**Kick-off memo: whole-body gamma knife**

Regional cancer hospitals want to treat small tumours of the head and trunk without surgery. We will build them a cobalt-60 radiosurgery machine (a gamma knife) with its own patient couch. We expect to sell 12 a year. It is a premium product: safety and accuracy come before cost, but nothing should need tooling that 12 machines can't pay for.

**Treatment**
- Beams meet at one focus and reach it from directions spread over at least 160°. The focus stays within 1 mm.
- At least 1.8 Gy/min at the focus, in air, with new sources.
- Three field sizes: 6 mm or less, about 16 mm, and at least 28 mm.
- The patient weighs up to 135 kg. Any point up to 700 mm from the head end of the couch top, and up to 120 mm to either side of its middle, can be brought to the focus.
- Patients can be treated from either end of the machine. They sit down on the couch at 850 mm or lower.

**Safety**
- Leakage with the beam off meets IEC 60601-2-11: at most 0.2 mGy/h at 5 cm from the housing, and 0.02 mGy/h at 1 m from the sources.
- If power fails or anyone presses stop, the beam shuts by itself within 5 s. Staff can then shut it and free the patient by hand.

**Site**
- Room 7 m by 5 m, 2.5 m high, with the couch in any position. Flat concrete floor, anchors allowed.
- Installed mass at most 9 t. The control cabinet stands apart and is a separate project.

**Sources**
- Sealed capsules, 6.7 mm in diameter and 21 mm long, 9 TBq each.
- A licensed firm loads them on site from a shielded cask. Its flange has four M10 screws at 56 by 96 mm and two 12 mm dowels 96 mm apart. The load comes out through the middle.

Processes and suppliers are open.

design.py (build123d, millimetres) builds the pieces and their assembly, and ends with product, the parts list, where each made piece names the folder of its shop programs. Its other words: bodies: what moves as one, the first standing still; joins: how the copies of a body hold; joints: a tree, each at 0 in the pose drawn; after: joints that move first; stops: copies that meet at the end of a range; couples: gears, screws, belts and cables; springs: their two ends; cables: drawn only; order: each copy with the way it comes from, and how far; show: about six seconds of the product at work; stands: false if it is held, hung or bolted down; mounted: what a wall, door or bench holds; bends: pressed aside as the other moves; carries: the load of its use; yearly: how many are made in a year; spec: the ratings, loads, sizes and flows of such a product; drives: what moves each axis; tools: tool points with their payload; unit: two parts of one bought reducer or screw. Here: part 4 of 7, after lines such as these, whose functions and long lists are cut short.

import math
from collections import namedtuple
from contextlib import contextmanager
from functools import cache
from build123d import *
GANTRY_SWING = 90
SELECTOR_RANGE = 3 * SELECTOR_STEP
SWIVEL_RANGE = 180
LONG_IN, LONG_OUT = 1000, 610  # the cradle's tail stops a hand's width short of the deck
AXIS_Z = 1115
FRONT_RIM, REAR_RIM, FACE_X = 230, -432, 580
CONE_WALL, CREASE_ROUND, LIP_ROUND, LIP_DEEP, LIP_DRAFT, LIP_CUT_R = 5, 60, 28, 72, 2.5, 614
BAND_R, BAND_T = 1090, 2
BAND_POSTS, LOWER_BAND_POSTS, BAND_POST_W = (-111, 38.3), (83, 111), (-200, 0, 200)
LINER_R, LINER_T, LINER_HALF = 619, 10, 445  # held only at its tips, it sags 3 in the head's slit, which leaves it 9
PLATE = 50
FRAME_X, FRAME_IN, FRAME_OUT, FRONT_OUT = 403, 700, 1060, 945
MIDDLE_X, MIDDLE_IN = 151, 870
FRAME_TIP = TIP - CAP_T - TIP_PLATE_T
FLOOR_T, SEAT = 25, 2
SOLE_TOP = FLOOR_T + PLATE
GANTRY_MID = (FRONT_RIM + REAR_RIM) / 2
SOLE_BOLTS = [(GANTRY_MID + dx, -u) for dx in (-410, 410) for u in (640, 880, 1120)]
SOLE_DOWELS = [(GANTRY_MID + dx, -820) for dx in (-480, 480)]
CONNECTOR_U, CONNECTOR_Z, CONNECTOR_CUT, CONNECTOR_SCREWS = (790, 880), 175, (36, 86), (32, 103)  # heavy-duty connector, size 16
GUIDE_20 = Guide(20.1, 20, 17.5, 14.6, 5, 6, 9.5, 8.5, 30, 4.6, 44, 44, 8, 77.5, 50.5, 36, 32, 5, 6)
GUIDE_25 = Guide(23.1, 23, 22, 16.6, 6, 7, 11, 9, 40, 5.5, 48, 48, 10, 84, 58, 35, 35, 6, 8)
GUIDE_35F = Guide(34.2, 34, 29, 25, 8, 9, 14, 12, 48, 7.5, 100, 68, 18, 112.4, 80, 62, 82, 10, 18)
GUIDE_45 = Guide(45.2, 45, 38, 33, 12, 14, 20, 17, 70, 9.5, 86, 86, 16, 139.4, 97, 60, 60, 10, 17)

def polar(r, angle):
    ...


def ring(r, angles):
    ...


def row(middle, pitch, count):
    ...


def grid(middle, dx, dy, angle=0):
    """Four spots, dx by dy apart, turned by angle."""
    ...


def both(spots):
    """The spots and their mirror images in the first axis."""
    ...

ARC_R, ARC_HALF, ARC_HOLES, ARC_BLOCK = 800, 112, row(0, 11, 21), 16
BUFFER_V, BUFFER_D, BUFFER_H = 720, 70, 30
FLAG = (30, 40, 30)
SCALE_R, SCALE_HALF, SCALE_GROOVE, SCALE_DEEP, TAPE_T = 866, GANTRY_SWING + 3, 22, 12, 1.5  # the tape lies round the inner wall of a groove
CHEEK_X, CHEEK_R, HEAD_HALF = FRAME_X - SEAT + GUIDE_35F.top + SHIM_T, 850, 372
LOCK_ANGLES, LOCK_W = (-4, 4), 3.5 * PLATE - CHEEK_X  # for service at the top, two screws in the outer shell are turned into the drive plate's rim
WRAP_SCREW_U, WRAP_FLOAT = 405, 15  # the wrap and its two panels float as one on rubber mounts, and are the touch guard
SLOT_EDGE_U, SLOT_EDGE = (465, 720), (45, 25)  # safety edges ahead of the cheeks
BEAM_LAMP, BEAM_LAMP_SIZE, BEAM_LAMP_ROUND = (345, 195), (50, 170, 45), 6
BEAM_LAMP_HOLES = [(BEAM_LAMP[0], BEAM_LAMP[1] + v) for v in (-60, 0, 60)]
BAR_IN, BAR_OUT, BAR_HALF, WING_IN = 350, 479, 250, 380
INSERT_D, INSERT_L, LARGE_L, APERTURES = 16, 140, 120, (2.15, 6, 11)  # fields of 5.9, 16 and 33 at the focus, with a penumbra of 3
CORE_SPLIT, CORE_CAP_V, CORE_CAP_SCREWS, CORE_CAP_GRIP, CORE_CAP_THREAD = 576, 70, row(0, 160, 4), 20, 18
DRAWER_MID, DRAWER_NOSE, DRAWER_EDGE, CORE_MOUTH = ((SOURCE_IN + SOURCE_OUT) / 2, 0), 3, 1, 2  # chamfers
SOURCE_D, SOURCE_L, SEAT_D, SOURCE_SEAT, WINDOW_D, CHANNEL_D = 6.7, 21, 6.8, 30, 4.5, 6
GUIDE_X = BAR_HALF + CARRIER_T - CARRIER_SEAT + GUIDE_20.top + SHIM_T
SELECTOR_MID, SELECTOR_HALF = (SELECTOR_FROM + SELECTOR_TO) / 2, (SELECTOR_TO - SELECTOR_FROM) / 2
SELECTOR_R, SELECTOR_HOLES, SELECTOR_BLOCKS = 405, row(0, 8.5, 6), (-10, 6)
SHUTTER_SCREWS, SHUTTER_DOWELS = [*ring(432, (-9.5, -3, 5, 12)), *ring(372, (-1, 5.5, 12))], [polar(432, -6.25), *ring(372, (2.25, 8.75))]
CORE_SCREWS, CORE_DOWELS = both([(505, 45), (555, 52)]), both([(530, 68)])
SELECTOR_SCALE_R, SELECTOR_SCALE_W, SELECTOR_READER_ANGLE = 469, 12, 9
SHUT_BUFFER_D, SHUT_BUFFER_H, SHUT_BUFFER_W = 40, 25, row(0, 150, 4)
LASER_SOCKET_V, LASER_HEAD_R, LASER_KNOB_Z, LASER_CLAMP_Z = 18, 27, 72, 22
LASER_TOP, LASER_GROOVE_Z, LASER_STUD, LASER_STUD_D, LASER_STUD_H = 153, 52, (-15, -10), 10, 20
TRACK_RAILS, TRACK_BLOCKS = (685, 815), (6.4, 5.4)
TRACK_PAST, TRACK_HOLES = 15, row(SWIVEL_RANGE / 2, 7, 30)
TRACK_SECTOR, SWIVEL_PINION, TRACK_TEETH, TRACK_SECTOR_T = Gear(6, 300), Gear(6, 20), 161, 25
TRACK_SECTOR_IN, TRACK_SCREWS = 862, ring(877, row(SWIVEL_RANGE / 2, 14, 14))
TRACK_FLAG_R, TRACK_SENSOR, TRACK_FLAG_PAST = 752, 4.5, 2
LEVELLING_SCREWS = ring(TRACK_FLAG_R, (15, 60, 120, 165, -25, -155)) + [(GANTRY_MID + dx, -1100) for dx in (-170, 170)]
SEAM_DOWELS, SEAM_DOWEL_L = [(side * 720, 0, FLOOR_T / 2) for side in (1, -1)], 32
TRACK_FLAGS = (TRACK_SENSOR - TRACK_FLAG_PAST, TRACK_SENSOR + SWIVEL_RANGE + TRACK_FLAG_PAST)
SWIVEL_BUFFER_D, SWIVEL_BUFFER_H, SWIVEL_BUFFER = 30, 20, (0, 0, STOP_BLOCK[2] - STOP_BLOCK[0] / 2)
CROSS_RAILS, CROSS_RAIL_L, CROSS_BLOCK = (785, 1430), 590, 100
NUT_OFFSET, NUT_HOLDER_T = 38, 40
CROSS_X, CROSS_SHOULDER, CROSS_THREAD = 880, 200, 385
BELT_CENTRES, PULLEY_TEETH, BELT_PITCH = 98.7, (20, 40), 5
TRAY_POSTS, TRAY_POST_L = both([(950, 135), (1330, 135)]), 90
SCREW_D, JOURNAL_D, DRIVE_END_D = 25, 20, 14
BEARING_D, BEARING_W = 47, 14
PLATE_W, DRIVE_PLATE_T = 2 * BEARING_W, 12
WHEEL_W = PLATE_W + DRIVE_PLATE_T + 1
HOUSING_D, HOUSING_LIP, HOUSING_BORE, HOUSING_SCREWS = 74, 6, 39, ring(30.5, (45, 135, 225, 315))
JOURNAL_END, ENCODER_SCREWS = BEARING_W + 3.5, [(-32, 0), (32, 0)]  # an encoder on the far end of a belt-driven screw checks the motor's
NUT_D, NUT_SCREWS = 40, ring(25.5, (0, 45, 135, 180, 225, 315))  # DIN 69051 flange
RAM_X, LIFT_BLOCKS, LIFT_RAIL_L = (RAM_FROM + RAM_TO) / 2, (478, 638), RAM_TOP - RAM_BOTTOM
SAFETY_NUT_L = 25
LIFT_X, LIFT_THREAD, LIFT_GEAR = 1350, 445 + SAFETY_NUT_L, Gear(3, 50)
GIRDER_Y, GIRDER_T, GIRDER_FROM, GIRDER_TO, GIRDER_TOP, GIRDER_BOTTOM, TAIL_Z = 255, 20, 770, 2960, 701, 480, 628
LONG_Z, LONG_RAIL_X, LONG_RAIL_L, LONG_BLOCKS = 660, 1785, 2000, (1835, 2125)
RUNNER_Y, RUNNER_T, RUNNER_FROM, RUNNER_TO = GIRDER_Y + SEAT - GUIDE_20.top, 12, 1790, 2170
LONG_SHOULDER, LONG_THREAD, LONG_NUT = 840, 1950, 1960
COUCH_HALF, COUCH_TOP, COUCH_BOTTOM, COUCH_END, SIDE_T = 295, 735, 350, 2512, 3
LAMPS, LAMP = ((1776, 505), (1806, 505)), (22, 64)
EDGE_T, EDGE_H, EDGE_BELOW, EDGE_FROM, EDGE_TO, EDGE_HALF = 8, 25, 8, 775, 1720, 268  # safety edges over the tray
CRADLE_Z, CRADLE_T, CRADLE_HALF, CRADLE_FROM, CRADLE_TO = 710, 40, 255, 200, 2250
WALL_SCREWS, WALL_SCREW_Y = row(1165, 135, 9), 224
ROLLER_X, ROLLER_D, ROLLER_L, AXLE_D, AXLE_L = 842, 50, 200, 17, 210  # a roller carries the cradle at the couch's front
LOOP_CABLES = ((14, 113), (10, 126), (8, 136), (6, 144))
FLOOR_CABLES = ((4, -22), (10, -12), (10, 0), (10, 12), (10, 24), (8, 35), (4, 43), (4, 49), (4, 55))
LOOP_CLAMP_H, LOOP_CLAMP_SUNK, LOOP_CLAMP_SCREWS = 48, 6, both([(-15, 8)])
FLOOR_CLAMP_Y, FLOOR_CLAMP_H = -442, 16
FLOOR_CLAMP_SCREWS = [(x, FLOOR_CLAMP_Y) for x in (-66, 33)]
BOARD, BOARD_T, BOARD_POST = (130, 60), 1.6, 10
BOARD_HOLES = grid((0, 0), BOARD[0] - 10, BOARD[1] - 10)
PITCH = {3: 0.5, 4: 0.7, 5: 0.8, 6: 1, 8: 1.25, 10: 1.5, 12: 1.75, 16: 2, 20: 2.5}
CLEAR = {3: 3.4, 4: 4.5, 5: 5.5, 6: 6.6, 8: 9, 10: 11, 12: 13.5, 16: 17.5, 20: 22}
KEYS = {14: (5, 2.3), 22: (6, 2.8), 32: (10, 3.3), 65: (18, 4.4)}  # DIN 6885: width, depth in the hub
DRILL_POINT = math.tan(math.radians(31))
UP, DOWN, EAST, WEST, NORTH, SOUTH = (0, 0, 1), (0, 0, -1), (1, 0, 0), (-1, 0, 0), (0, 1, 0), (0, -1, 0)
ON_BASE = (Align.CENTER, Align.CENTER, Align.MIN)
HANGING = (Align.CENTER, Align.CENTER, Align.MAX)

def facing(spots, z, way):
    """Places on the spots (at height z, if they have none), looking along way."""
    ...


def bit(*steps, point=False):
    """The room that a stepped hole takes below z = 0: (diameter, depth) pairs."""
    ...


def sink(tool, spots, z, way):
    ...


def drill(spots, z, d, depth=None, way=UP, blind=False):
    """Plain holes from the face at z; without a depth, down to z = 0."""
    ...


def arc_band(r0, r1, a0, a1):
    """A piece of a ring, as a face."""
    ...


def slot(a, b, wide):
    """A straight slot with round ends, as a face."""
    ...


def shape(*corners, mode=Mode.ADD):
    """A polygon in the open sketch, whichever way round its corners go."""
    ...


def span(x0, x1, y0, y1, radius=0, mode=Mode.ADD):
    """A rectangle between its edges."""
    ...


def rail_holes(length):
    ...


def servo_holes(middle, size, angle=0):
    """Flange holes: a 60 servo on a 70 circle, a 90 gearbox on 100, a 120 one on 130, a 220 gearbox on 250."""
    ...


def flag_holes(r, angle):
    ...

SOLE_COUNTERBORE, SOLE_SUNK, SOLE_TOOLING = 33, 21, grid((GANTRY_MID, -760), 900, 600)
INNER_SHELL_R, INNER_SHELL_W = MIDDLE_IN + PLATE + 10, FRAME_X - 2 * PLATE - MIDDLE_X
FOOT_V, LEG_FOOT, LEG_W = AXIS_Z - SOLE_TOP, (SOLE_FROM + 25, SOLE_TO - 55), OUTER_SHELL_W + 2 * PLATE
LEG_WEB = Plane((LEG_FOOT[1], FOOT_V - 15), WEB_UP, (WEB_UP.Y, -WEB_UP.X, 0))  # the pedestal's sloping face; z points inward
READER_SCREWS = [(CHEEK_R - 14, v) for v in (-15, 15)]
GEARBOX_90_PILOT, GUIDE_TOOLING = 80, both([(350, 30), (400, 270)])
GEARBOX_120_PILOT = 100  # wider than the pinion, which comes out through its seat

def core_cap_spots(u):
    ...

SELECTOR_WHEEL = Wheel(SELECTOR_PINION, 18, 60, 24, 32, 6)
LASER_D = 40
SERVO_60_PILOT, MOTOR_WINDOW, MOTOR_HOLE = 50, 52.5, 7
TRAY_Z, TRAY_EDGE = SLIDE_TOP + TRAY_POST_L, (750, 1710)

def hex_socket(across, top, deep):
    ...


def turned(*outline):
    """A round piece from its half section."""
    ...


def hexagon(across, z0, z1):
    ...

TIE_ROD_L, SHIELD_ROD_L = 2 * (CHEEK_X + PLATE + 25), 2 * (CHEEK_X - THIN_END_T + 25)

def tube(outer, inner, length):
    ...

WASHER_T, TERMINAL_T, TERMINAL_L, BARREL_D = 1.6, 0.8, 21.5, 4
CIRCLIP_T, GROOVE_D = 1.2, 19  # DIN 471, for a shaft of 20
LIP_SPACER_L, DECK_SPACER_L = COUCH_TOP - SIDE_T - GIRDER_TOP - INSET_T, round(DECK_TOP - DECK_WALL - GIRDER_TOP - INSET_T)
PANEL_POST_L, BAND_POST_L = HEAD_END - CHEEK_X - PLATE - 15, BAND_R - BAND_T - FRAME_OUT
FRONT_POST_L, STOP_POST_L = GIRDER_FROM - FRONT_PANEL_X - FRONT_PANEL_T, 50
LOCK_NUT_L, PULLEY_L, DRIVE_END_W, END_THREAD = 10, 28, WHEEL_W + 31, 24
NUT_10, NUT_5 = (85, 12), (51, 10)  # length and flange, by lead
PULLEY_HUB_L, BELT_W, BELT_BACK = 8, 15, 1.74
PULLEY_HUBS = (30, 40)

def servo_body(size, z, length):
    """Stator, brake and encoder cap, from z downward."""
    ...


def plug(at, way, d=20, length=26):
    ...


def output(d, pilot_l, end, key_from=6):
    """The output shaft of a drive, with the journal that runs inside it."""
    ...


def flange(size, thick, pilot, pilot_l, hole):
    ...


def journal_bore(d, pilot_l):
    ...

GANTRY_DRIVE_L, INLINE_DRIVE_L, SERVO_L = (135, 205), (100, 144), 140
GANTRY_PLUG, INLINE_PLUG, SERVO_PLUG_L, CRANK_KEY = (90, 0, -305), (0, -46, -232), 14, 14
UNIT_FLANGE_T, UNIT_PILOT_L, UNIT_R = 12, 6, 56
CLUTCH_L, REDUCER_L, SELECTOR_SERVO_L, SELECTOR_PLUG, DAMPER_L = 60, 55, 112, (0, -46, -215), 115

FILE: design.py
def selector_unit(length):
    flange(120, UNIT_FLANGE_T, GEARBOX_120_PILOT, UNIT_PILOT_L, CLEAR[8])
    Cylinder(UNIT_R, length, align=HANGING)


def selector_shaft():
    return output(SELECTOR_WHEEL.bore, UNIT_PILOT_L, UNIT_PILOT_L + 1 + SELECTOR_WHEEL.hub_l + SELECTOR_WHEEL.face, 1)


@cache
def make_selector_drive():
    """From the flange back: the clutch, which frees the output shaft without current, the gearbox and the motor."""
    with BuildPart() as case:
        selector_unit(CLUTCH_L + REDUCER_L)
        servo_body(76, -CLUTCH_L - REDUCER_L, SELECTOR_SERVO_L)
        plug(SELECTOR_PLUG, NORTH, 18, 30)
        journal_bore(SELECTOR_WHEEL.bore, UNIT_PILOT_L)
    return case.part


@cache
def make_selector_drive_shaft():
    return selector_shaft()


DAMPER_TAIL_D, DAMPER_TAIL = 30, DAMPER_L + 25


@cache
def make_selector_damper():
    with BuildPart() as case:
        selector_unit(DAMPER_L)
        journal_bore(SELECTOR_WHEEL.bore, UNIT_PILOT_L)
        drill([(0, 0)], 0, DAMPER_TAIL_D + 0.04, DAMPER_L)
    return case.part


@cache
def make_selector_damper_shaft():
    """It runs right through; the hand crank goes into its tail."""
    with BuildPart() as shaft:
        add(selector_shaft())
        Cylinder(DAMPER_TAIL_D / 2, DAMPER_TAIL, align=HANGING)
        hex_socket(CRANK_KEY, 20 - DAMPER_TAIL, 20)
    return shaft.part


@cache
def make_lift_drive():
    with BuildPart() as case:
        flange(90, 10, GEARBOX_90_PILOT, 4, CLEAR[6])
        turned((0, -10), (43, -10), (43, -INLINE_DRIVE_L[0]), (0, -INLINE_DRIVE_L[0]))
        servo_body(76, -INLINE_DRIVE_L[0], INLINE_DRIVE_L[1])
        plug(INLINE_PLUG, NORTH, 18, 30)
        journal_bore(22, 4)
    return case.part


@cache
def make_lift_drive_shaft():
    return output(22, 4, 50)


ELBOW_Z = -62


@cache
def make_swivel_drive():
    """The motor lies along -x, square to the output."""
    with BuildPart() as case:
        flange(90, 10, GEARBOX_90_PILOT, 4, CLEAR[6])
        turned((0, -10), (43, -10), (43, -98), (36, -105), (0, -105))
        with Locations(Location(Plane((0, 0, ELBOW_Z), z_dir=EAST))):
            add(belt_servo_body(-36))
        journal_bore(22, 4)
    return case.part


def belt_servo_body(z):
    with BuildPart() as body:
        servo_body(60, z, SERVO_L)
        plug((0, 0, z - SERVO_L), DOWN, 16, SERVO_PLUG_L)
    return body.part


@cache
def make_swivel_drive_shaft():
    return output(22, 4, 91)


def belt_servo():
    with BuildPart() as case:
        flange(60, 7, SERVO_60_PILOT, 3, CLEAR[5])
        add(belt_servo_body(-7))
        journal_bore(14, 3)
    return case.part


@cache
def make_slide_servo():
    return belt_servo()


@cache
def make_slide_servo_shaft():
    return output(14, 3, 35)


@cache
def make_long_servo():
    return belt_servo()


@cache
def make_long_servo_shaft():
    return output(14, 3, 35)


SENSOR_L, SENSOR_RANGE = 80, 4


def proximity_sensor():
    """In an M12 barrel; its face lies on z = 0 and looks down."""
    with BuildPart() as sensor:
        turned((0, 0), (5.5, 0), (6, 0.5), (6, SENSOR_L - 6), (4, SENSOR_L - 6), (4, SENSOR_L), (0, SENSOR_L))
    return sensor.part


@cache
def make_sensor():
    return proximity_sensor()


@cache
def make_limit_sensor():
    return proximity_sensor()


@cache
def make_selector_reader():
    return proximity_sensor()


@cache
def make_selector_scale():
    with BuildPart() as scale:
        with BuildSketch():
            add(arc_band(SELECTOR_SCALE_R - SELECTOR_SCALE_W / 2, SELECTOR_SCALE_R + SELECTOR_SCALE_W / 2, SELECTOR_READER_ANGLE - 2, SELECTOR_READER_ANGLE + SELECTOR_RANGE + 1.5))
        extrude(amount=TAPE_T, dir=UP)
    return scale.part


@cache
def make_sensor_nut():
    with BuildPart() as nut:
        hexagon(17, 0, 4)
        drill([(0, 0)], 4, 12)
    return nut.part


def loop_clamp(face):
    """It stands on the face at w."""
    with BuildPart() as clamp:
        with BuildSketch():
            span(-22, 10, -15, 15, 2)
        extrude(amount=LOOP_CLAMP_H)
        for d, w in LOOP_CABLES:
            drill([(0, 15, abs(face - w))], 0, d, 30, NORTH)
        sink(bit((9, 0), (9, LOOP_CLAMP_SUNK), (CLEAR[5], LOOP_CLAMP_SUNK), (CLEAR[5], LOOP_CLAMP_H)), LOOP_CLAMP_SCREWS, LOOP_CLAMP_H, UP)
    return clamp.part


DRIVE_FACE, GEARBOX_PLATES, TALL_PLATES = 4 * PLATE - CHEEK_X, 3, 4
TALL_FACE = DRIVE_FACE + (GEARBOX_PLATES + TALL_PLATES) * PLATE


@cache
def make_loop_clamp():
    return loop_clamp(MIDDLE_X)


@cache
def make_head_clamp():
    return loop_clamp(TALL_FACE)


@cache
def make_floor_clamp():
    with BuildPart() as clamp:
        with BuildSketch():
            span(FLOOR_CLAMP_SCREWS[0][0] - 7, FLOOR_CLAMP_SCREWS[1][0] + 7, FLOOR_CLAMP_Y - 10, FLOOR_CLAMP_Y + 10, 2)
        extrude(amount=FLOOR_CLAMP_H)
        for d, y in FLOOR_CABLES:
            drill([(-y, FLOOR_CLAMP_Y + 10, d / 2 + 0.5)], 0, d, 20, NORTH)
        drill(FLOOR_CLAMP_SCREWS, FLOOR_CLAMP_H, CLEAR[5])
    return clamp.part


@cache
def make_scale_tape():
    with BuildPart() as tape:
        with BuildSketch():
            add(arc_band(SCALE_R, SCALE_R + TAPE_T, -SCALE_HALF, SCALE_HALF))
        extrude(amount=10)
    return tape.part


READER_DROP, READER_OUT = CHEEK_X + PLATE - FRAME_X + SCALE_DEEP - 2, SCALE_R + 16


@cache
def make_scale_reader():
    """Screwed to the rear cheek's outer face; it reaches round the cheek's rim into the tape's groove."""
    face = SCALE_R + TAPE_T + 1
    with BuildPart() as reader:
        with BuildSketch(Plane.XZ):
            shape((CHEEK_R - 24, 0), (face, 0), (face, -READER_DROP), (READER_OUT, -READER_DROP), (READER_OUT, -8), (READER_OUT - 10, 6), (CHEEK_R - 24, 6))
        extrude(amount=23, both=True)
        drill(READER_SCREWS, 6, CLEAR[4])
    return reader.part


ENCODER_D, ENCODER_H, ENCODER_EAR, ENCODER_MAGNET = 52, 16, 4, (10, 2)


@cache
def make_screw_encoder():
    """Caps the bearing's seat, and reads the magnet on the screw's end without touching it."""
    with BuildPart() as encoder:
        with BuildSketch():
            add(slot(*ENCODER_SCREWS, 12))
        extrude(amount=ENCODER_EAR, dir=UP)
        Cylinder(ENCODER_D / 2, ENCODER_H, align=ON_BASE)
        drill(CENTRE, 0, 24, 1, DOWN)
        drill(ENCODER_SCREWS, ENCODER_EAR, CLEAR[4])
    return encoder.part


@cache
def make_encoder_magnet():
    return disc_magnet(*ENCODER_MAGNET)


def rubber_buffer(d, high, edge, stud, stud_l):
    with BuildPart() as buffer:
        turned((0, -stud_l), (stud / 2, -stud_l), (stud / 2, 0), (d / 2, 0), (d / 2, high - edge), (d / 2 - edge, high), (0, high))
    return buffer.part


@cache
def make_buffer():
    return rubber_buffer(BUFFER_D, BUFFER_H, 8, 10, 18)


@cache
def make_shut_buffer():
    return rubber_buffer(SHUT_BUFFER_D, SHUT_BUFFER_H, 3, 8, 16)


@cache
def make_swivel_buffer():
    return rubber_buffer(SWIVEL_BUFFER_D, SWIVEL_BUFFER_H, 3, 8, 16)


@cache
def make_support_roller():
    with BuildPart() as roller:
        Cylinder(ROLLER_D / 2, ROLLER_L)
        fillet(roller.edges().filter_by(GeomType.CIRCLE), 2)
        Cylinder(AXLE_D / 2 + 0.02, ROLLER_L, mode=Mode.SUBTRACT)
    return roller.part


AXLE_THREAD = 20


@cache
def make_roller_axle():
    with BuildPart() as axle:
        Cylinder(AXLE_D / 2, AXLE_L)
        for way in (1, -1):
            drill([(0, 0)], way * AXLE_L / 2, 10, AXLE_THREAD, (0, 0, way))
    return axle.part


@cache
def make_wrap_mount():
    """Rubber bobbin with a stud below and a nut above."""
    with BuildPart() as bobbin:
        add(rubber_buffer(20, WRAP_FLOAT, 0.5, 6, 10))
        drill([(0, 0)], WRAP_FLOAT, 6, 7)
    return bobbin.part


TOUCH_STRIP, PANEL_STRIP_L = (2 * CHEEK_X - 20, 20, 10), 100


def switching_strip(length):
    with BuildPart() as switch:
        Box(length, *TOUCH_STRIP[1:], align=ON_BASE)
        fillet(switch.edges().filter_by(Axis.X).group_by(Axis.Z)[-1], 6)
    return switch.part


@cache
def make_touch_strip():
    """Switching strip between a corner of the floating wrap and the shield."""
    return switching_strip(TOUCH_STRIP[0])


@cache
def make_panel_strip():
    """Switching strip between a floating panel and the post on its cheek."""
    return switching_strip(PANEL_STRIP_L)


@cache
def make_slot_safety_edge():
    """On its aluminium rail, it runs ahead of a cheek in the slot beside the liner."""
    with BuildPart() as edge:
        Box(SLOT_EDGE_U[1] - SLOT_EDGE_U[0], *SLOT_EDGE, align=ON_BASE)
        fillet(edge.edges().filter_by(Axis.X).group_by(Axis.Z)[-1], 12)
    return edge.part


BRUSH_T, BRUSH_HALF, BRUSH_PARTED, BRUSH_ROOT = 1.5, 124, 42, 70


@cache
def make_slot_brush():
    """Lies on the back of the liner and closes the slot beside it; the cheek sweeps the outer half of its bristles aside."""
    back, reach = LINER_R + LINER_T, FACE_X - LIP_DEEP - LINER_HALF - 2
    with BuildPart() as brush:
        with BuildSketch(Plane.XY.offset(-BRUSH_ROOT)):
            add(arc_band(back, back + BRUSH_T, -BRUSH_HALF, BRUSH_HALF))
        extrude(amount=BRUSH_ROOT + reach, dir=UP)
        with BuildSketch():
            add(arc_band(back - 5, back + 5, -BRUSH_PARTED, BRUSH_PARTED))
        extrude(amount=reach, dir=UP, mode=Mode.SUBTRACT)
    return brush.part


@cache
def make_runner_brush():
    with BuildPart() as brush:
        with BuildSketch():
            span(RUNNER_FROM - LONG_IN - 8, RUNNER_TO + LONG_OUT + 8, -RUNNER_T / 2 - 1.5, RUNNER_T / 2 + 18)
            span(RUNNER_FROM - 10, RUNNER_TO + 10, -RUNNER_T, RUNNER_T / 2 + 1, mode=Mode.SUBTRACT)
        extrude(amount=BRUSH_T / 2, both=True)
    return brush.part


MAGNET_D, MAGNET_T, PENDANT = 30, 3, (80, 210, 45)
PENDANT_SPOT, CRANK_SPOT = (720, -60), (680, 250)  # on the rear cone
CRANK_ARM, CRANK_REACH, CRANK_MAGNETS = 280, 200, (-80, 80)


def disc_magnet(d, t):
    with BuildPart() as magnet:
        Cylinder(d / 2, t, align=ON_BASE)
    return magnet.part


@cache
def make_holding_magnet():
    return disc_magnet(MAGNET_D, MAGNET_T)


@cache
def make_hand_pendant():
    """Its stop button is at the top, over two keys for each axis; the enabling key is on its side."""
    wide, long, thick = PENDANT
    with BuildPart() as pendant:
        with BuildSketch():
            RectangleRounded(wide, long, 18)
        extrude(amount=thick)
        fillet(pendant.edges().group_by(Axis.Z)[-1], 6)
        plug((0, 72, thick), UP, 32, 18)
        for y in row(-22, 24, 5):
            for x in (-15, 15):
                plug((x, y, thick), UP, 16, 2)
        plug((wide / 2, 0, thick / 2), EAST, 20, 4)
    return pendant.part


@cache
def make_hand_crank():
    """Long hexagon key; it lies flat. Half a turn of it shuts the selector."""
    with BuildPart() as crank:
        with BuildSketch():
            for end in ((0, -CRANK_ARM / 2), (CRANK_REACH, CRANK_ARM / 2)):
                add(slot((0, CRANK_ARM / 2), end, CRANK_KEY))
        extrude(amount=CRANK_KEY, dir=UP)
    return crank.part


SOURCE_NOSE = (SOURCE_D - WINDOW_D) / 2 * DRILL_POINT


@cache
def make_source():
    """Sealed double capsule; its nose rests on the cone of the seat."""
    with BuildPart() as capsule:
        turned((0, -SOURCE_L), (WINDOW_D / 2, -SOURCE_L), (SOURCE_D / 2, SOURCE_NOSE - SOURCE_L), (SOURCE_D / 2, 0), (0, 0))
    return capsule.part


@cache
def make_base_connector():
    with BuildPart() as housing:
        Box(45, 113, 5, align=ON_BASE)
        with BuildSketch():
            RectangleRounded(43, 93, 5)
        extrude(amount=40)
        with BuildSketch(Plane.XY.offset(40)):
            RectangleRounded(35, 85, 3)
        extrude(amount=-14, mode=Mode.SUBTRACT)
        drill(grid((0, 0), *CONNECTOR_SCREWS), 5, CLEAR[4])
    return housing.part


@cache
def make_laser():
    """Upright barrel with its head above, a groove round the head, a locking stud on top and its plug toward +x."""
    with BuildPart() as laser:
        turned((0, -45), (LASER_D / 2 - 3, -45), (LASER_D / 2 - 0.02, -42), (LASER_D / 2 - 0.02, 35), (LASER_HEAD_R, 35), (LASER_HEAD_R, LASER_TOP - 3), (LASER_HEAD_R - 3, LASER_TOP), (0, LASER_TOP))
        with Locations((0, 0, LASER_GROOVE_Z)):
            Torus(LASER_HEAD_R, 2, mode=Mode.SUBTRACT)
        with Locations((*LASER_STUD, LASER_TOP)):
            Cylinder(LASER_STUD_D / 2, LASER_STUD_H, align=ON_BASE)
        plug((20, 0, 132), EAST, 30, 62)
        drill([(0, -LASER_HEAD_R, LASER_KNOB_Z)], 0, 6, 12, SOUTH)
    return laser.part


@cache
def make_laser_knob():
    """Knurled; it tilts the beam."""
    with BuildPart() as knob:
        turned((0, -10), (3, -10), (3, 0), (7, 0), (7, 14), (14, 14), (15, 15), (15, 27), (14, 28), (0, 28))
    return knob.part


@cache
def make_laser_plug():
    """Panel socket with its angled plug; the lead leaves toward +x."""
    with BuildPart() as elbow:
        turned((0, -12), (10, -12), (10, 0), (15, 0), (15, 45), (11, 47), (11, 108), (0, 108))
        plug((0, 0, 96), EAST, 20, 65)
    return elbow.part


@cache
def make_laser_plug_nut():
    with BuildPart() as nut:
        hexagon(24, 0, 4)
        drill([(0, 0)], 4, 20)
    return nut.part


@cache
def make_beam_lamp():
    with BuildPart() as lamp:
        Box(*BEAM_LAMP_SIZE, align=ON_BASE)
        fillet(lamp.edges().filter_by(Axis.Z) + lamp.edges().group_by(Axis.Z)[-1], BEAM_LAMP_ROUND)
        drill([(0, v - BEAM_LAMP[1]) for _, v in BEAM_LAMP_HOLES[::2]], 0, 6, 12, DOWN)
    return lamp.part


def lamp():
    """It snaps into a sheet below z = 0."""
    w, h = LAMP[0] - 4.2, LAMP[1] - 4.2
    with BuildPart() as part:
        Box(*LAMP, 3, align=ON_BASE)
        Box(w, h, 14, align=HANGING)
        with BuildSketch(Plane.YZ):
            for side in (1, -1):
                shape((side * h / 2, -SIDE_T), (side * (h / 2 + 0.6), -SIDE_T), (side * h / 2, -9))
        extrude(amount=4, both=True)
    return part.part


@cache
def make_ready_lamp():
    return lamp()


@cache
def make_power_lamp():
    return lamp()


def safety_edge(length):
    """It runs along x, with its back on y = 0 and its round nose on z = 0."""
    with BuildPart() as edge:
        with BuildSketch(Plane.YZ):
            span(0, EDGE_T, 0, EDGE_H, 0.45 * EDGE_T)
        extrude(amount=length / 2, both=True)
    return edge.part


@cache
def make_side_safety_edge():
    return safety_edge(EDGE_TO - EDGE_FROM)


@cache
def make_front_safety_edge():
    return safety_edge(2 * EDGE_HALF)


@cache
def make_tray_safety_edge():
    return safety_edge(TRAY_EDGE[1] - TRAY_EDGE[0])


PAD_H = COUCH_HALF - SIDE_T - GIRDER_Y - GIRDER_T


@cache
def make_side_pad():
    with BuildPart() as pad:
        turned((0, 0), (10, 0), (8.4, -PAD_H), (0, -PAD_H))
    return pad.part


@cache
def make_strap_stud():
    with BuildPart() as stud:
        turned((0, -7), (2.5, -7), (2.5, 0), (4, 0), (4, 4), (7, 4), (7, 6), (5, 7), (0, 7))
    return stud.part


@cache
def make_stop_button():
    with BuildPart() as button:
        turned((0, -47), (10.5, -47), (10.5, -13), (11, -13), (11, 0), (14.75, 0), (14.75, 11), (9, 11), (9, 20), (20, 22), (20, 33), (14, 38), (0, 39))
    return button.part


@cache
def make_stop_button_nut():
    return tube(29, 22, 6)


# ======================================================================== Pieces

S355, S235, ALLOY, C45 = "structural steel S355", "mild steel S235", "alloy steel 42CrMo4", "steel C45"
SHEET_STEEL, SHEET_ALUMINIUM = "steel DC01", "aluminium 5052-H32"
WHITE, BLUE, DARK_BLUE, PALE = "#dfe8e4 paint", "#5d709f paint", "#46507a paint", "#b3b8ad paint"
GREY, DARK, BLACKENED = "#a3adab paint", "#35383b paint", "blackened steel"
PIECES = {}


def made(material, finish, *names):
    for name in names:
        PIECES[name] = {"folder": name.lower().replace(" ", "_"), "material": material, "finish": finish}


def bought(name, sold_as, material=None, finish=None, grams=None, threads=None, **more):
    facts = {"bought": sold_as, "material": material, "finish": finish, "grams": grams, "threads": threads, **more}
    PIECES[name] = {key: value for key, value in facts.items() if value}


def thread(d, spots, z0, z1, male=False, pitch=None):
    return [{"male": male, "d": d, "pitch": pitch or PITCH[d], "from": [*p, z0], "to": [*p, z1]} for p in spots]


made(S355, GREY, "Near floor plate", "Far floor plate", "Sole", "Rear plate", "Middle plate", "Front plate", "Outer shell", "Inner shell", "Leg", "Leg web", "Connector plate", "Lower tip plate", "Upper tip plate")
made(S355, DARK, "Front cheek", "Rear cheek", "Drive plate", "Foot plate", "Foot web", "Foot wing", "Foot wall", "Base plate", "Base bar", "Cross plate", "Tower plate", "Ram", "Bulkhead", "Front bulkhead", "Tail bar", "Far girder", "Near girder")
made(S235, "#b9922f paint", "Bridge plate", "Back plate", "Notched plate", "Tall plate", "Gearbox plate", "End plate", "Thin end plate", "Rear end plate", "Thin rear plate", "Side plate", "Upper side plate", "Guide spacer")
made(S355, BLACKENED, "Guide plate", "Rear guide plate", "Carrier", "Rear carrier", "Port guide", "Dock plate", "Port plug", "Port cover", "Cross drive plate", "Cross end bar", "Lift drive plate", "Runner", "Flag")
made(S355, BLACKENED, "Sector packer", "Gearbox spacer", "Swivel stop", "Stop dog", "Roller bracket")
made(C45, BLACKENED, "Source body", "Collimator bar", "Wing bar", "Spring arm", "Spring post", "Bearing housing", "Nut holder", "Nut bridge")
made("spring steel", "steel", "Shutter spring")
made(ALLOY, "steel", "Gantry sector", "Selector sector", "Swivel sector", "Gantry pinion", "Selector pinion", "Swivel pinion", "Lift pinion", "Lift gear")
made("ABS", WHITE, "Front cone", "Rear cone")
made("ABS", BLUE, "Deck")
made("ABS", DARK_BLUE, "Far cradle wall", "Near cradle wall")
made("ABS", "white plastic", "Cover block", "Tip block")
made(SHEET_ALUMINIUM, WHITE, "Head wrap", "Panel block", "Head panel", "Rear head panel", "Tip cap", "Near couch side", "Far couch side")
made(SHEET_ALUMINIUM, DARK_BLUE, "Band", "Lower band")
made(SHEET_ALUMINIUM, PALE, "Inset", "Front panel")
made(SHEET_ALUMINIUM, "#d8cf1c paint", "Warning plate")
made(SHEET_ALUMINIUM, "#3a3530 paint", "Name plate")
made(SHEET_ALUMINIUM, "aluminium", "Laser backing")
made("aluminium 6061-T6", "aluminium", "Laser mount", "Inset bar")
made("stainless steel 304", "polished stainless steel", "Liner half")
made(SHEET_STEEL, BLUE, "Pedestal cover", "Front plinth", "Rear plinth", "Tray", "Lift shroud", "Front shroud", "Rear shroud", "Far skirt", "Near skirt", "Rear skirt", "Front skirt")
made(SHEET_STEEL, DARK, "Pinion guard", "Lamp shade")
made("FR4", "green plastic", "Interlock board")
made("stainless steel 304", "stainless steel", "Carriage shim", "Selector shim", "Shroud guide")

for axis, guide, sold_as, length, grams in (
    ("Gantry", GUIDE_35F, f"curved profile rail 35, radius {ARC_R}, with flanged carriages, 49.5 kN", math.radians(2 * ARC_HALF) * ARC_R, (6.3, 1560)),
    ("Selector", GUIDE_20, f"curved profile rail 20, radius {SELECTOR_R}, with carriages, 17.8 kN", math.radians(2 * SELECTOR_HALF) * SELECTOR_R, (2.2, 300)),
    *[(name, GUIDE_45, f"curved profile rail 45, radius {r}, with carriages, 77.6 kN, 103 kN static", math.radians(SWIVEL_RANGE + 2 * TRACK_PAST) * r, (10.4, 2730)) for name, r in zip(("Inner swivel", "Outer swivel"), TRACK_RAILS)],
    ("Cross", GUIDE_25, f"profile rail and carriage 25, standard, {CROSS_RAIL_L} long, 26.5 kN", CROSS_RAIL_L, (3.2, 510)),
    ("Lift", GUIDE_25, f"profile rail and carriage 25, standard, {LIFT_RAIL_L} long, 26.5 kN", LIFT_RAIL_L, (3.2, 510)),
    ("Long", GUIDE_20, f"profile rail and carriage 20, standard, {LONG_RAIL_L} long, 17.8 kN", LONG_RAIL_L, (2.2, 300)),
):
    bought(f"{axis} rail", sold_as, "bearing steel", "ground steel", round(grams[0] * length))
    bought(f"{axis} carriage", sold_as, "bearing steel", "ground steel", grams[1], thread(guide.thread, grid((0, 0), guide.along, guide.across), guide.top, guide.top - guide.deep))

CENTRE = [(0, 0)]
LEAD = {"Cross": 5, "Lift": 5, "Long": 10}
for axis, length, (nut_l, flange_t), rating in (("Cross", CROSS_THREAD, NUT_5, 16.9), ("Lift", LIFT_THREAD, NUT_5, 16.9), ("Long", LONG_THREAD, NUT_10, 29)):
    nut_l += SAFETY_NUT_L * (axis == "Lift")
    sold_as = f"ball screw and nut 25 x {LEAD[axis]}, thread {length} long, {rating} kN" + ", with safety nut" * (axis == "Lift")
    ends = thread(JOURNAL_D, CENTRE, WHEEL_W, PLATE_W - 1, True, 1) + (thread(12, CENTRE, -length, END_THREAD - length) if axis == "Lift" else [])
    bought(f"{axis} ball screw", sold_as, "bearing steel", "bright steel", round(3.5 * length + 200), thread(SCREW_D, CENTRE, 0, -length, True, LEAD[axis]) + ends)
    bought(f"{axis} ball nut", sold_as, "bearing steel", "grey steel", round(6.7 * nut_l), thread(SCREW_D, CENTRE, flange_t, flange_t - nut_l, False, LEAD[axis]))

for name, sold_as, grams in (
    ("Gantry drive", "geared servo motor 2 kW 400 V, 9.55 N m, with 24 V brake of 20 N m, thermal protector, absolute encoder and cycloidal gearbox 220, 250:1", (43000, 2600)),
    ("Gantry brake", "spring-applied safety brake of 60 N m, 24 V, with release switch, on a planetary gearbox 220, 70:1", (38000, 2600)),
    ("Selector drive", "geared servo motor 750 W 230 V, 2.39 N m, no holding brake, with thermal protector, absolute encoder, cycloidal gearbox 120, 119:1, and a 24 V tooth clutch of 300 N m at the output that opens without current", (11500, 450)),
    ("Selector damper", "rotary vane damper, flange 120, 240 degrees, 250 N m, 24 N m s/rad one way and free the other, through shaft with hexagon socket", (6200, 1100)),
    ("Lift drive", "geared servo motor 750 W 230 V, 2.39 N m, with 24 V brake of 3.2 N m, thermal protector, absolute encoder and planetary gearbox 90, 5:1", (6300, 300)),
    ("Swivel drive", "geared servo motor 400 W 230 V, 1.27 N m, with 24 V brake, thermal protector, absolute encoder and right-angle planetary gearbox 90, 100:1", (7200, 380)),
    ("Slide servo", "servo motor 400 W 230 V, 1.27 N m, 3000 rpm, with 24 V brake, thermal protector and absolute encoder", (1700, 95)),
    ("Long servo", "servo motor 400 W 230 V, 1.27 N m, 3000 rpm, no holding brake, with thermal protector and absolute encoder", (1300, 95)),
):
    bought(name, sold_as, "steel and aluminium", "black paint", grams[0])
    bought(f"{name} shaft", sold_as, "steel C45", "steel", grams[1])

for name in ("inner", "outer"):
    bought(f"Thrust {name} ring", "angular contact ball bearing 7204 B, 20 x 47 x 14, matched", "bearing steel", "steel", 40 if name == "inner" else 70)
    bought(f"End {name} ring", "BEARING 6204")
bought("Lock nut", "slotted bearing lock nut M20x1, self-locking", "steel", BLACKENED, 35, thread(JOURNAL_D, CENTRE, 0, LOCK_NUT_L, pitch=1))
for name, count, bore, hub, grams in (("Motor pulley", PULLEY_TEETH[0], 14, PULLEY_HUBS[0], 45), ("Screw pulley", PULLEY_TEETH[1], DRIVE_END_D, PULLEY_HUBS[1], 176)):
    way = {"male": False, "d": 4, "pitch": PITCH[4], "from": [hub / 2, 0, PULLEY_HUB_L / 2], "to": [bore / 2 + KEYS[bore][1], 0, PULLEY_HUB_L / 2]}
    bought(name, f"timing pulley HTD 5M, {count} teeth, 15 mm belt, bore {bore}, keyway", "aluminium 6061", "aluminium", grams, [way])
bought("Timing belt", "timing belt round-tooth 5 mm, 15 wide, endless, 350 long, 70 teeth", "rubber", "black rubber", 18, flexible=True)
bought("Tie rod", f"ROD M20x{TIE_ROD_L}")
bought("Shield rod", f"ROD M20x{SHIELD_ROD_L}")
bought("Tie nut", "ISO4032 M20")
bought("Tie washer", "ISO7089 M20")
bought("Motor nut", "ISO4032 M5")
bought("Motor washer", "ISO7089 M5")
bought("Earth washer", "ISO7089 M6")
bought("Earth terminal", "insulated ring lug M6, crimped, for 2.5 mm2", "copper, tinned", "tin", 1.15)
bought("Stop washer", "large or penny washer ISO7093 M12, 37 x 3, zinc steel", "mild steel", "zinc steel", 22.2)
bought("Circlip", "shaft circlip DIN 471 20 x 1.2, groove 19 x 1.3", "spring steel", "blackened spring steel", 1.3)
bought("Side pad", f"FOOT 20x{PAD_H}")
for name, length in (("Side", EDGE_TO - EDGE_FROM), ("Front", 2 * EDGE_HALF), ("Tray", TRAY_EDGE[1] - TRAY_EDGE[0])):
    bought(f"{name} safety edge", f"safety edge {EDGE_T} x {EDGE_H}, {length} long, self-adhesive, normally closed, 24 V", "rubber", "black rubber", round(0.17 * length))
bought("Slot safety edge", f"safety edge {SLOT_EDGE[0]} x {SLOT_EDGE[1]} on an aluminium rail, {SLOT_EDGE_U[1] - SLOT_EDGE_U[0]} long, 15 of overtravel, normally closed, 24 V", "rubber", "black rubber", 190)
bought("Touch strip", f"switching strip {TOUCH_STRIP[1]} x {TOUCH_STRIP[2]}, {TOUCH_STRIP[0]} long, self-adhesive, normally closed, 24 V", "rubber", "black rubber", 130)
bought("Panel strip", f"switching strip {TOUCH_STRIP[1]} x {TOUCH_STRIP[2]}, {PANEL_STRIP_L} long, self-adhesive, normally closed, 24 V", "rubber", "black rubber", 15)
bought("Wrap mount", f"rubber bobbin mount 20 x {WRAP_FLOAT}, M6 male and female, 40 Shore A", "rubber", "black rubber", 14, thread(6, CENTRE, 0, -10, True) + thread(6, CENTRE, WRAP_FLOAT, WRAP_FLOAT - 7))
bought("Slot brush", "flexible strip brush, nylon bristles 120 long on a self-adhesive back 10 wide", "pa6", "black plastic", 400, flexible=True)
bought("Runner brush", "flexible strip brush, 30 high, nylon bristles, self-adhesive", "pa6", "grey plastic", 90, flexible=True)
bought("Holding magnet", f"MAGNET {MAGNET_D}x{MAGNET_T}")
bought("Hand pendant", "hand pendant with three-position enabling key, stop button and 10 keys, 24 V, steel back, 4 m coiled cord", "steel and ABS", "grey plastic", 520)
bought("Hand crank", f"long hexagon key {CRANK_KEY}, {CRANK_ARM} x {CRANK_REACH}", "steel", "red paint", 650)
bought("Threaded insert", "INSERT M6x10")
bought("Lip spacer", f"aluminium spacer 10 x 5.3 x {LIP_SPACER_L}", "aluminium", "aluminium", 4)
bought("Deck spacer", f"aluminium spacer 10 x 5.3 x {DECK_SPACER_L}", "aluminium", "aluminium", 3)
for name, d, length in (("Panel post", 6, PANEL_POST_L), ("Band post", 6, BAND_POST_L), ("Tray post", 6, TRAY_POST_L), ("Front post", 6, FRONT_POST_L), ("Stop post", 6, STOP_POST_L), ("Board post", 3, BOARD_POST)):
    bought(name, f"hexagon standoff M{d} x {length}, male and female, steel", "steel", "zinc steel", round(0.018 * d * d * length, 1), thread(d, CENTRE, 0, 2 * (d > 3) - 2 * d, True) + thread(d, CENTRE, length, length - 2 * d - 1))
# A sensor that sees metal in the safe state is normally open, one that sees it at overtravel normally closed: a broken lead reads as a stop.
for name, contact in (("Sensor", "open"), ("Limit sensor", "closed")):
    bought(name, f"inductive proximity sensor M12x1, 4 mm range, 24 V PNP, normally {contact}, with lead", "nickel-plated brass", "nickel", 45, thread(12, CENTRE, 0, SENSOR_L - 6, True, 1))
bought("Sensor nut", "hex lock nut M12x1", "brass", "nickel", 4, thread(12, CENTRE, 0, 4, pitch=1))
bought("Loop clamp", "split cable clamp, strain relief for 4 cables of 6 to 14, thinnest lowest", "pa6", "black plastic", 40)
bought("Head clamp", "split cable clamp, strain relief for 4 cables of 6 to 14, thickest lowest", "pa6", "black plastic", 40)
bought("Floor clamp", "split cable clamp, strain relief for 9 cables of 4 to 10", "pa6", "black plastic", 30)
bought("Scale tape", "absolute magnetic scale tape 10 x 1.5, self-adhesive", "rubber", "black rubber", 170)
bought("Scale reader", "absolute magnetic read head, SSI, 24 V, on its bracket", "aluminium", "aluminium", 260)
bought("Selector scale", f"magnetic arc scale {SELECTOR_SCALE_W} x {TAPE_T}, radius {SELECTOR_SCALE_R}, with reference mark, self-adhesive", "rubber", "black rubber", 12)
bought("Selector reader", "magnetic read head M12x1, 5 um, with reference pulse, RS-422, 24 V, with lead", "nickel-plated brass", "nickel", 45, thread(12, CENTRE, 0, SENSOR_L - 6, True, 1))
bought("Screw encoder", f"on-axis magnetic encoder {ENCODER_D}, absolute multi-turn, SSI, 24 V, with lead", "aluminium", "black paint", 70)
bought("Encoder magnet", "MAGNET {}x{}".format(*ENCODER_MAGNET))  # magnetised across its diameter
bought("Buffer", f"rubber buffer {BUFFER_D} x {BUFFER_H}, stud M10", "rubber", "black rubber", 420, thread(10, CENTRE, 0, -18, True))
bought("Shut buffer", f"rubber buffer {SHUT_BUFFER_D} x {SHUT_BUFFER_H}, stud M8", "rubber", "black rubber", 65, thread(8, CENTRE, 0, -16, True))
bought("Swivel buffer", f"urethane rubber buffer {SWIVEL_BUFFER_D} x {SWIVEL_BUFFER_H}, stud M8, 90 Shore A, 6 kN", "rubber", "black rubber", 32, thread(8, CENTRE, 0, -16, True))
bought("Support roller", f"heavy conveyor roller {ROLLER_D} x {ROLLER_L}, polyurethane cover, ball bearings, axle {AXLE_D} tapped M10, 5 kN", "steel and polyurethane", "black plastic", 620)
bought("Roller axle", PIECES["Support roller"]["bought"], "steel", "zinc steel", 350, [t for way in (1, -1) for t in thread(10, CENTRE, way * AXLE_L / 2, way * (AXLE_L / 2 - AXLE_THREAD))])
bought("Source", f"sealed cobalt-60 source, 9 TBq, active 3 x 15, double stainless capsule {SOURCE_D} x {SOURCE_L}", "stainless steel 316", "stainless steel", 6)
TUNGSTEN = "tungsten heavy alloy 97W, ASTM B777 class 4, 18.5 g/cm3"
CORE_CAP_THREADS = [{"male": False, "d": 8, "pitch": PITCH[8], "from": list(a), "to": list(b)} for a, b in zip(core_cap_spots(CORE_SPLIT), core_cap_spots(CORE_SPLIT - CORE_CAP_THREAD))]
for name, form, grams, threads in (
    ("Shield core", "shielding block with an open channel, ground", 279000, [t for way in (1, -1) for t in thread(10, CORE_SCREWS, way * GUIDE_X, way * (GUIDE_X - 20))] + CORE_CAP_THREADS),
    ("Core cap", "shielding block with a tongue, ground", 93500, None),
    ("Shutter block", "shielding block, ground", 284000, [t for way in (1, -1) for t in thread(8, SHUTTER_SCREWS, way * BAR_HALF, way * (BAR_HALF - 14))]),
    ("Core plug", "shielding bar, ground", 3070, thread(8, [DRAWER_MID], 0, 12)),
    ("Fine collimator", f"collimator insert {INSERT_D} x {INSERT_L}, aperture {APERTURES[0]}, spark-eroded", 507, None),
    ("Small collimator", f"collimator insert {INSERT_D} x {INSERT_L}, aperture {APERTURES[1]}", 435, None),
    ("Large collimator", f"collimator insert {INSERT_D} x {LARGE_L}, aperture {APERTURES[2]}", 216, None),
):
    bought(name, f"{form}, {TUNGSTEN}", "tungsten alloy", "grey steel", grams, threads)
bought("Cradle board", f"radiotherapy couch top, carbon-fibre sandwich, {CRADLE_TO - CRADLE_FROM} x {2 * CRADLE_HALF} x {CRADLE_T}, indexed, rated 200 kg", "carbon fibre", DARK_BLUE, 14000, thread(6, both([(x, WALL_SCREW_Y) for x in WALL_SCREWS]), CRADLE_T, CRADLE_T - 14))
bought("Wall screw", "countersunk socket screw M6 x 20, PEEK, radiolucent", "PEEK", "black plastic", 1, thread(6, CENTRE, -4, -20, True))
bought("Base connector", "heavy-duty connector size 16, bulkhead housing with modular insert, 500 V, power contacts 40 A, earth contact", "aluminium", "grey paint", 260)

bought("Laser", "alignment laser 635 nm 1 mW, 24 V, 40 mm barrel, with tilt knob", "aluminium", "black paint", 520, [{"male": False, "d": 6, "pitch": PITCH[6], "from": [0, -LASER_HEAD_R, LASER_KNOB_Z], "to": [0, 12 - LASER_HEAD_R, LASER_KNOB_Z]}])
bought("Laser knob", PIECES["Laser"]["bought"], "brass", "brass", 100, thread(6, CENTRE, 0, -10, True))
bought("Strap stud", "headed stud for patient straps, 14 x 7, M5 x 7, PEEK", "PEEK", "white plastic", 1.1, thread(5, CENTRE, 0, -7, True))
bought("Laser plug", "circular connector M20, panel socket with angled plug, 4 pins, 24 V", "nickel-plated brass", "chrome", 140, thread(20, CENTRE, 0, -12, True, 1.5))
bought("Laser plug nut", "hex lock nut M20x1.5", "brass", "nickel", 6, thread(20, CENTRE, 0, 4, pitch=1.5))
bought("Beam lamp", "beam-on LED lamp bar 24 V 3 W", "PC", "white plastic", 220, thread(6, [(0, v - BEAM_LAMP[1]) for _, v in BEAM_LAMP_HOLES[::2]], 0, 12))
bought("Ready lamp", "snap-in LED indicator 22 x 64, 24 V, green", "PC", "#129a3c plastic", 12)
bought("Power lamp", "snap-in LED indicator 22 x 64, 24 V, blue", "PC", "#6f8ba5 plastic", 12)
bought("Stop button", "compact mushroom emergency stop switch for a 22 mm hole, 2 NC, 24 V 3 A", "pa6", "red plastic", 56, thread(22, CENTRE, -0.5, -13, True, 1.5))
bought("Stop button nut", "fixing ring M22x1.5", "pa6", "grey plastic", 4, thread(22, CENTRE, 0, 6, pitch=1.5))


# ======================================================================== Putting it together
# Set screws, source plugs, stop screws and the screws of rails, carriages and drives go in with thread-locking compound.

PLACES, BODIES, JOINS, ORDER = {}, {"frame": []}, [], []
STEPS = [ORDER]
SCREWS = {"Cap screw": "ISO4762", "Countersunk screw": "ISO10642", "Button screw": "ISO7380", "Set screw": "ISO4026"}
CAP, SUNK, BUTTON, SET = SCREWS


def copy(name, body, at):
    PLACES.setdefault(name, []).append(at)
    BODIES.setdefault(body, []).append(f"{name}-{len(PLACES[name])}")
    return BODIES[body][-1]


def rounded(vector):
    return [round(c, 4) + 0.0 for c in vector]


def step(copies, way=None, travel=None, **more):
    STEPS[-1].append({"put": list(copies), **({"from": rounded(way), "travel": travel} if way else {}), **more})


def put(name, body, at, way=None, travel=None, **more):
    """One copy in a step of its own."""
    one = copy(name, body, at)
    step([one], way, travel, **more)
    return one


def put_all(name, body, places, way, travel):
    copies = [copy(name, body, at) for at in places]
    step(copies, way, travel)
    return copies


def axis_of(at, way=UP):
    return Vector(*way).transform(Matrix(at.wrapped.Transformation()), is_direction=True)


def screws(kind, d, length, body, frame, spots, z=0, way=UP, travel=None):
    """Screws whose heads bear on the spots of a frame."""
    name = f"{kind} M{d}x{length}"
    bought(name, f"{SCREWS[kind]} M{d}x{length}")
    return put_all(name, body, [frame * at for at in facing(spots, z, way)], axis_of(frame, way), travel or length + 2)


def dowels(d, length, body, frame, spots, z, way, holder):
    """Pins whose outer ends lie on the spots of a frame, pressed into the holder."""
    name = f"Dowel {d}x{length}"
    bought(name, f"ISO2338 {d}x{length}")
    join("press", *[(pin, holder) for pin in put_all(name, body, [frame * at * Pos(0, 0, -length) for at in facing(spots, z, way)], axis_of(frame, way), length + 2)])


@contextmanager
def aside(name, way=None, travel=None, **more):
    """What is built apart and brought in as one."""
    STEPS.append([])
    yield
    ORDER.append({"group": name, "steps": STEPS.pop()})
    step([f"@{name}"], way, travel, **more)


def join(kind, *pairs):
    JOINS.extend([a, b, kind] for a, b in pairs)


def gantry(w):
    """The gantry's u, v, w frame, moved along its axis."""
    return Location(Plane((w, 0, AXIS_Z), SOUTH, EAST))


def outward(side, w):
    """A frame on the face at w from the middle, looking away from it."""
    return gantry(w) if side > 0 else gantry(-w) * FLIP


def along_couch(y):
    """A plate that stands in x and z and is thick toward -y."""
    return Location(Plane((0, y, 0), EAST, SOUTH))


def across_couch(x):
    """A plate that stands in y and z and is thick toward +x."""
    return Location(Plane((x, 0, 0), NORTH, EAST))


FLIP, HERE = Rot(180, 0, 0), Location()
GANTRY_AXIS = {"at": [0, 0, AXIS_Z], "axis": [1, 0, 0]}
RAIL_SCREW = {GUIDE_20: 20, GUIDE_25: 25, GUIDE_35F: 35, GUIDE_45: 40}


def curved_guide(name, guide, radius, frame, holes, blocks, bodies, run_off):
    """A curved rail with its screws; the carriages run on from the end at the angle run_off."""
    put(f"{name} rail", bodies[0], frame, axis_of(frame), 60)
    screws(CAP, guide.screw, RAIL_SCREW[guide], bodies[0], frame, ring(radius, holes), guide.high - guide.sink)
    for a in sorted(blocks, key=lambda a: -abs(run_off - a)):
        turn = {"at": rounded(frame.position), "axis": rounded(axis_of(frame)), "angle": run_off - a}
        put(f"{name} carriage", bodies[1], frame * Rot(0, 0, a - 90) * Pos(0, radius), axis_of(frame), 80, turn=turn)


def straight_guide(name, guide, length, frame, blocks, bodies):
    """A rail along the frame's first axis, with its screws; the carriages run on from its end."""
    put(f"{name} rail", bodies[0], frame, axis_of(frame), 40)
    screws(CAP, guide.screw, RAIL_SCREW[guide], bodies[0], frame, [(x, 0) for x in rail_holes(length)], guide.high - guide.sink)
    for x in sorted(blocks):
        put(f"{name} carriage", bodies[1], frame * Pos(x, 0), axis_of(frame, EAST), length / 2 - x + guide.long)


def geared_drive(name, frame, bodies, phase):
    case, shaft = copy(name, bodies[0], frame), copy(f"{name} shaft", bodies[1], frame * Rot(0, 0, phase))
    step([case, shaft], axis_of(frame, DOWN), 120)
    return [case, shaft]


def keyed(name, body, at, bore, hub, hub_l, screw):
    """A gear or pulley on a keyed shaft, with its set screw on the key."""
    one = put(name, body, at, axis_of(at), 90)
    lock(body, at, bore, hub, hub_l, screw)
    return one


def lock(body, at, bore, hub, hub_l, screw):
    key_top = bore / 2 + KEYS[bore][1] - 0.3
    length = max(n for n in (5, 6, 8, 10, 12, 16) if key_top + n <= hub / 2)
    screws(SET, screw, length, body, at, [(key_top + length, 0, hub_l / 2)], way=EAST, travel=75 if screw > 4 else None)


def keyed_wheel(name, body, at, w):
    return keyed(name, body, at, w.bore, w.hub, w.hub_l, w.screw)


def sensor(body, frame, spot, z, back, name="Sensor"):
    """A proximity sensor whose face is at z and looks down the frame; a nut locks it on the face at back."""
    one = put(name, body, frame * Pos(*spot, z), axis_of(frame), SENSOR_L + 20)
    put("Sensor nut", body, frame * Pos(*spot, back), axis_of(frame), z + SENSOR_L + 2 - back)
    return one


def flag(body, frame, spot, angle):
    at = frame * Pos(*spot) * Rot(0, 0, angle)
    put("Flag", body, at, axis_of(frame), 40)
    screws(SUNK, 6, 40, body, at, flag_holes(0, 0), FLAG[2])


def earth(body, at):
    """A ring terminal between two washers, on a screw of its own."""
    way = axis_of(at)
    put("Earth washer", body, at, way, 20)
    one = put("Earth terminal", body, at * Pos(0, 0, WASHER_T), way, 20)
    put("Earth washer", body, at * Pos(0, 0, WASHER_T + TERMINAL_T), way, 20)
    screws(CAP, 6, 10, body, at, CENTRE, 2 * WASHER_T + TERMINAL_T)
    return one


def board(body, at):
    put_all("Board post", body, [at * Pos(*p) for p in BOARD_HOLES], axis_of(at), 20)
    one = put("Interlock board", body, at * Pos(0, 0, BOARD_POST), axis_of(at), 40)
    screws(CAP, 3, 6, body, at, BOARD_HOLES, BOARD_POST + BOARD_T)
    return one


def fixed_end(body, turning, at):
    """Housing and bearings on a ball screw whose shoulder is at the frame."""
    way = axis_of(at)
    put("Bearing housing", body, at, way, 90)
    for w in (0, BEARING_W):
        step([copy("Thrust inner ring", turning, at * Pos(0, 0, w)), copy("Thrust outer ring", body, at * Pos(0, 0, w))], way, 90)


def close_fixed_end(body, turning, at):
    screws(CAP, 6, 25, body, at, HOUSING_SCREWS, PLATE_W + DRIVE_PLATE_T)
    put("Lock nut", turning, at * Pos(0, 0, PLATE_W), axis_of(at), 60)


def floating_end(body, turning, at, length, screw):
    seat = at * Pos(0, 0, -length - BEARING_W)
    rings = [copy("End inner ring", turning, seat), copy("End outer ring", body, seat)]
    step(rings, axis_of(at, DOWN), 40)
    join("press", (rings[0], screw))
    put("Circlip", turning, seat * Pos(0, 0, -CIRCLIP_T), in_place="opened")  # sprung over the journal with pliers
    join("glue", (put("Encoder magnet", turning, at * Pos(0, 0, -length - JOURNAL_END) * FLIP, axis_of(at, DOWN), 20), screw))


def screw_encoder(body, at):
    one = put("Screw encoder", body, at, axis_of(at), 30)
    screws(CAP, 4, 12, body, at, ENCODER_SCREWS, ENCODER_EAR)
    return one


def belt_drive(axis, servo, body, at):
    """The motor lies along the frame's first axis from the screw."""
    motor_at = at * Pos(BELT_CENTRES, 0, PLATE_W)
    motor = geared_drive(servo, motor_at, (body, f"{axis} motor"), 0)
    screws(CAP, 5, 25, body, motor_at, servo_holes((0, 0), 60), -7, DOWN)
    for name, w in (("Motor washer", DRIVE_PLATE_T), ("Motor nut", DRIVE_PLATE_T + 1)):
        put_all(name, body, [motor_at * Pos(*p, w) for p in servo_holes((0, 0), 60)], axis_of(at), 20)
    small_at, large_at = at * Pos(BELT_CENTRES, 0, WHEEL_W), at * Pos(0, 0, WHEEL_W) * Rot(0, 0, 180)
    small = keyed("Motor pulley", f"{axis} motor", small_at, 14, PULLEY_HUBS[0], PULLEY_HUB_L, 4)
    large = keyed("Screw pulley", f"{axis} screw", large_at, DRIVE_END_D, PULLEY_HUBS[1], PULLEY_HUB_L, 4)
    belt = put("Timing belt", body, at * Pos(0, 0, WHEEL_W + PULLEY_HUB_L + 2.5), in_place="wound")  # an endless belt, laid over the pulleys before the motor's nuts are tightened
    return motor, {"follows": f"{axis} motor", "drive": f"{axis} screw", "between": [small, large], "belt": belt}


def nut_on_holder(axis, body, holder_at, screw_at, flange_t):
    nut_at = holder_at * Pos(0, 0, NUT_HOLDER_T)
    pair = [copy(f"{axis} ball screw", f"{axis.lower()} screw", screw_at * Rot(0, 0, 180)), copy(f"{axis} ball nut", body, nut_at)]
    step(pair, axis_of(holder_at), {"Cross": 300, "Long": 1120}[axis])
    screws(CAP, 6, 20, body, nut_at, NUT_SCREWS, flange_t)
    return pair


# ---- Floor
floor = [put("Near floor plate", "frame", HERE)]
dowels(10, SEAM_DOWEL_L, "frame", Pos(0, SEAM_DOWEL_L / 2), SEAM_DOWELS, 0, NORTH, floor[0])
floor.append(put("Far floor plate", "frame", HERE, NORTH, 100))
screws(SET, 16, FLOOR_T, "frame", HERE, LEVELLING_SCREWS, FLOOR_T)  # they level the plates before the grout is poured
for name, r, a in zip(("Inner swivel", "Outer swivel"), TRACK_RAILS, TRACK_BLOCKS):
    curved_guide(name, GUIDE_45, r, Pos(0, 0, FLOOR_T - SEAT), TRACK_HOLES, (-a, a), ("frame", "swivel"), -TRACK_PAST - 8)
swivel_sector = put("Swivel sector", "frame", Pos(0, 0, FLOOR_T) * Rot(0, 0, SWIVEL_RANGE / 2), UP, 80)
screws(CAP, 8, 40, "frame", HERE, TRACK_SCREWS, FLOOR_T + TRACK_SECTOR_T)
for a in TRACK_FLAGS:
    flag("frame", Pos(0, 0, FLOOR_T), polar(TRACK_FLAG_R, a), a)

# ---- Frame: arc-welded, then milled and drilled; both rail seats are cut from two datum holes that are reamed in line.
# It goes out to be stress-relieved between welding and milling, and its plates need be flat only to 6 (ISO 13920 F).
TIP_FRAME = Location(Plane((0, FRAME_TIP, AXIS_Z), EAST, NORTH))
with aside("frame", UP, 400):
    rear = put("Rear plate", "frame", outward(-1, FRAME_X - PLATE))
    shells = [put("Outer shell", "frame", gantry(GANTRY_MID) * turn, EAST, 600) for turn in (HERE, FLIP)]
    middle = put("Middle plate", "frame", gantry(MIDDLE_X), EAST, 100)
    rims = [put("Inner shell", "frame", gantry(MIDDLE_X + PLATE + INNER_SHELL_W / 2) * turn, EAST, 200) for turn in (HERE, FLIP)]
    front = put("Front plate", "frame", outward(1, FRAME_X - PLATE), EAST, 100)
    legs = put_all("Leg", "frame", [gantry(w - PLATE / 2) for w in row(GANTRY_MID, (LEG_W - PLATE) / 2, 3)], DOWN, 400)
    sole = put("Sole", "frame", Pos(0, 0, FLOOR_T), DOWN, 100)
    web = put("Leg web", "frame", gantry(GANTRY_MID) * Location(LEG_WEB), axis_of(gantry(0), -LEG_WEB.z_dir), 100)
    join("weld", *[(s, p) for s in shells for p in (rear, middle)], *[(s, p) for s in rims for p in (middle, front)], *[(s, leg) for s in (sole, web) for leg in legs], *zip(legs, (rear, shells[0], middle)))
    for a in BAND_POSTS + LOWER_BAND_POSTS:
        put_all("Band post", "frame", [gantry(GANTRY_MID) * at for at in facing([(*polar(FRAME_OUT, a), w) for w in BAND_POST_W], 0, (*polar(1, a), 0))], axis_of(gantry(0), (*polar(1, a), 0)), 30)
    for a in LOCK_ANGLES:  # soft thread-locking compound holds them clear of the head until it must be locked
        lock_at = gantry(LOCK_W) * Rot(0, 0, a - GANTRY_SWING)
        join("glue", *[(lock_screw, shells[1]) for lock_screw in screws(SET, 20, 60, "frame", lock_at, [(FRAME_OUT + 20, 0, 0)], way=EAST)])
    put("Lower band", "frame", gantry(GANTRY_MID), DOWN, 100)
    for a in LOWER_BAND_POSTS:
        screws(BUTTON, 6, 10, "frame", gantry(GANTRY_MID), [(*polar(BAND_R, a), w) for w in BAND_POST_W], way=(*polar(1, a), 0))
screws(CAP, 20, 50, "frame", HERE, SOLE_BOLTS, SOLE_TOP - SOLE_SUNK, travel=80)
dowels(12, 70, "frame", HERE, SOLE_DOWELS, SOLE_TOP, UP, sole)  # reamed once the focus lies on the swivel's axis
PAST_TRACK = [[450, 0, 0], [0, 0, 80], [550, 0, 0]]
put("Floor clamp", "frame", Pos(0, 0, SOLE_TOP), path=[[16.5, 50, 0], [0, 0, -48], [0, 180, 0], *PAST_TRACK])
bought("Cap screw M5x25", "ISO4762 M5x25")
clamp_screws = [copy("Cap screw M5x25", "frame", at) for at in facing(FLOOR_CLAMP_SCREWS, SOLE_TOP + FLOOR_CLAMP_H, UP)]
step(clamp_screws, path=[[0, 0, 27], [16.5, 45, 0], [0, 0, -66], [0, 185, 0], *PAST_TRACK])
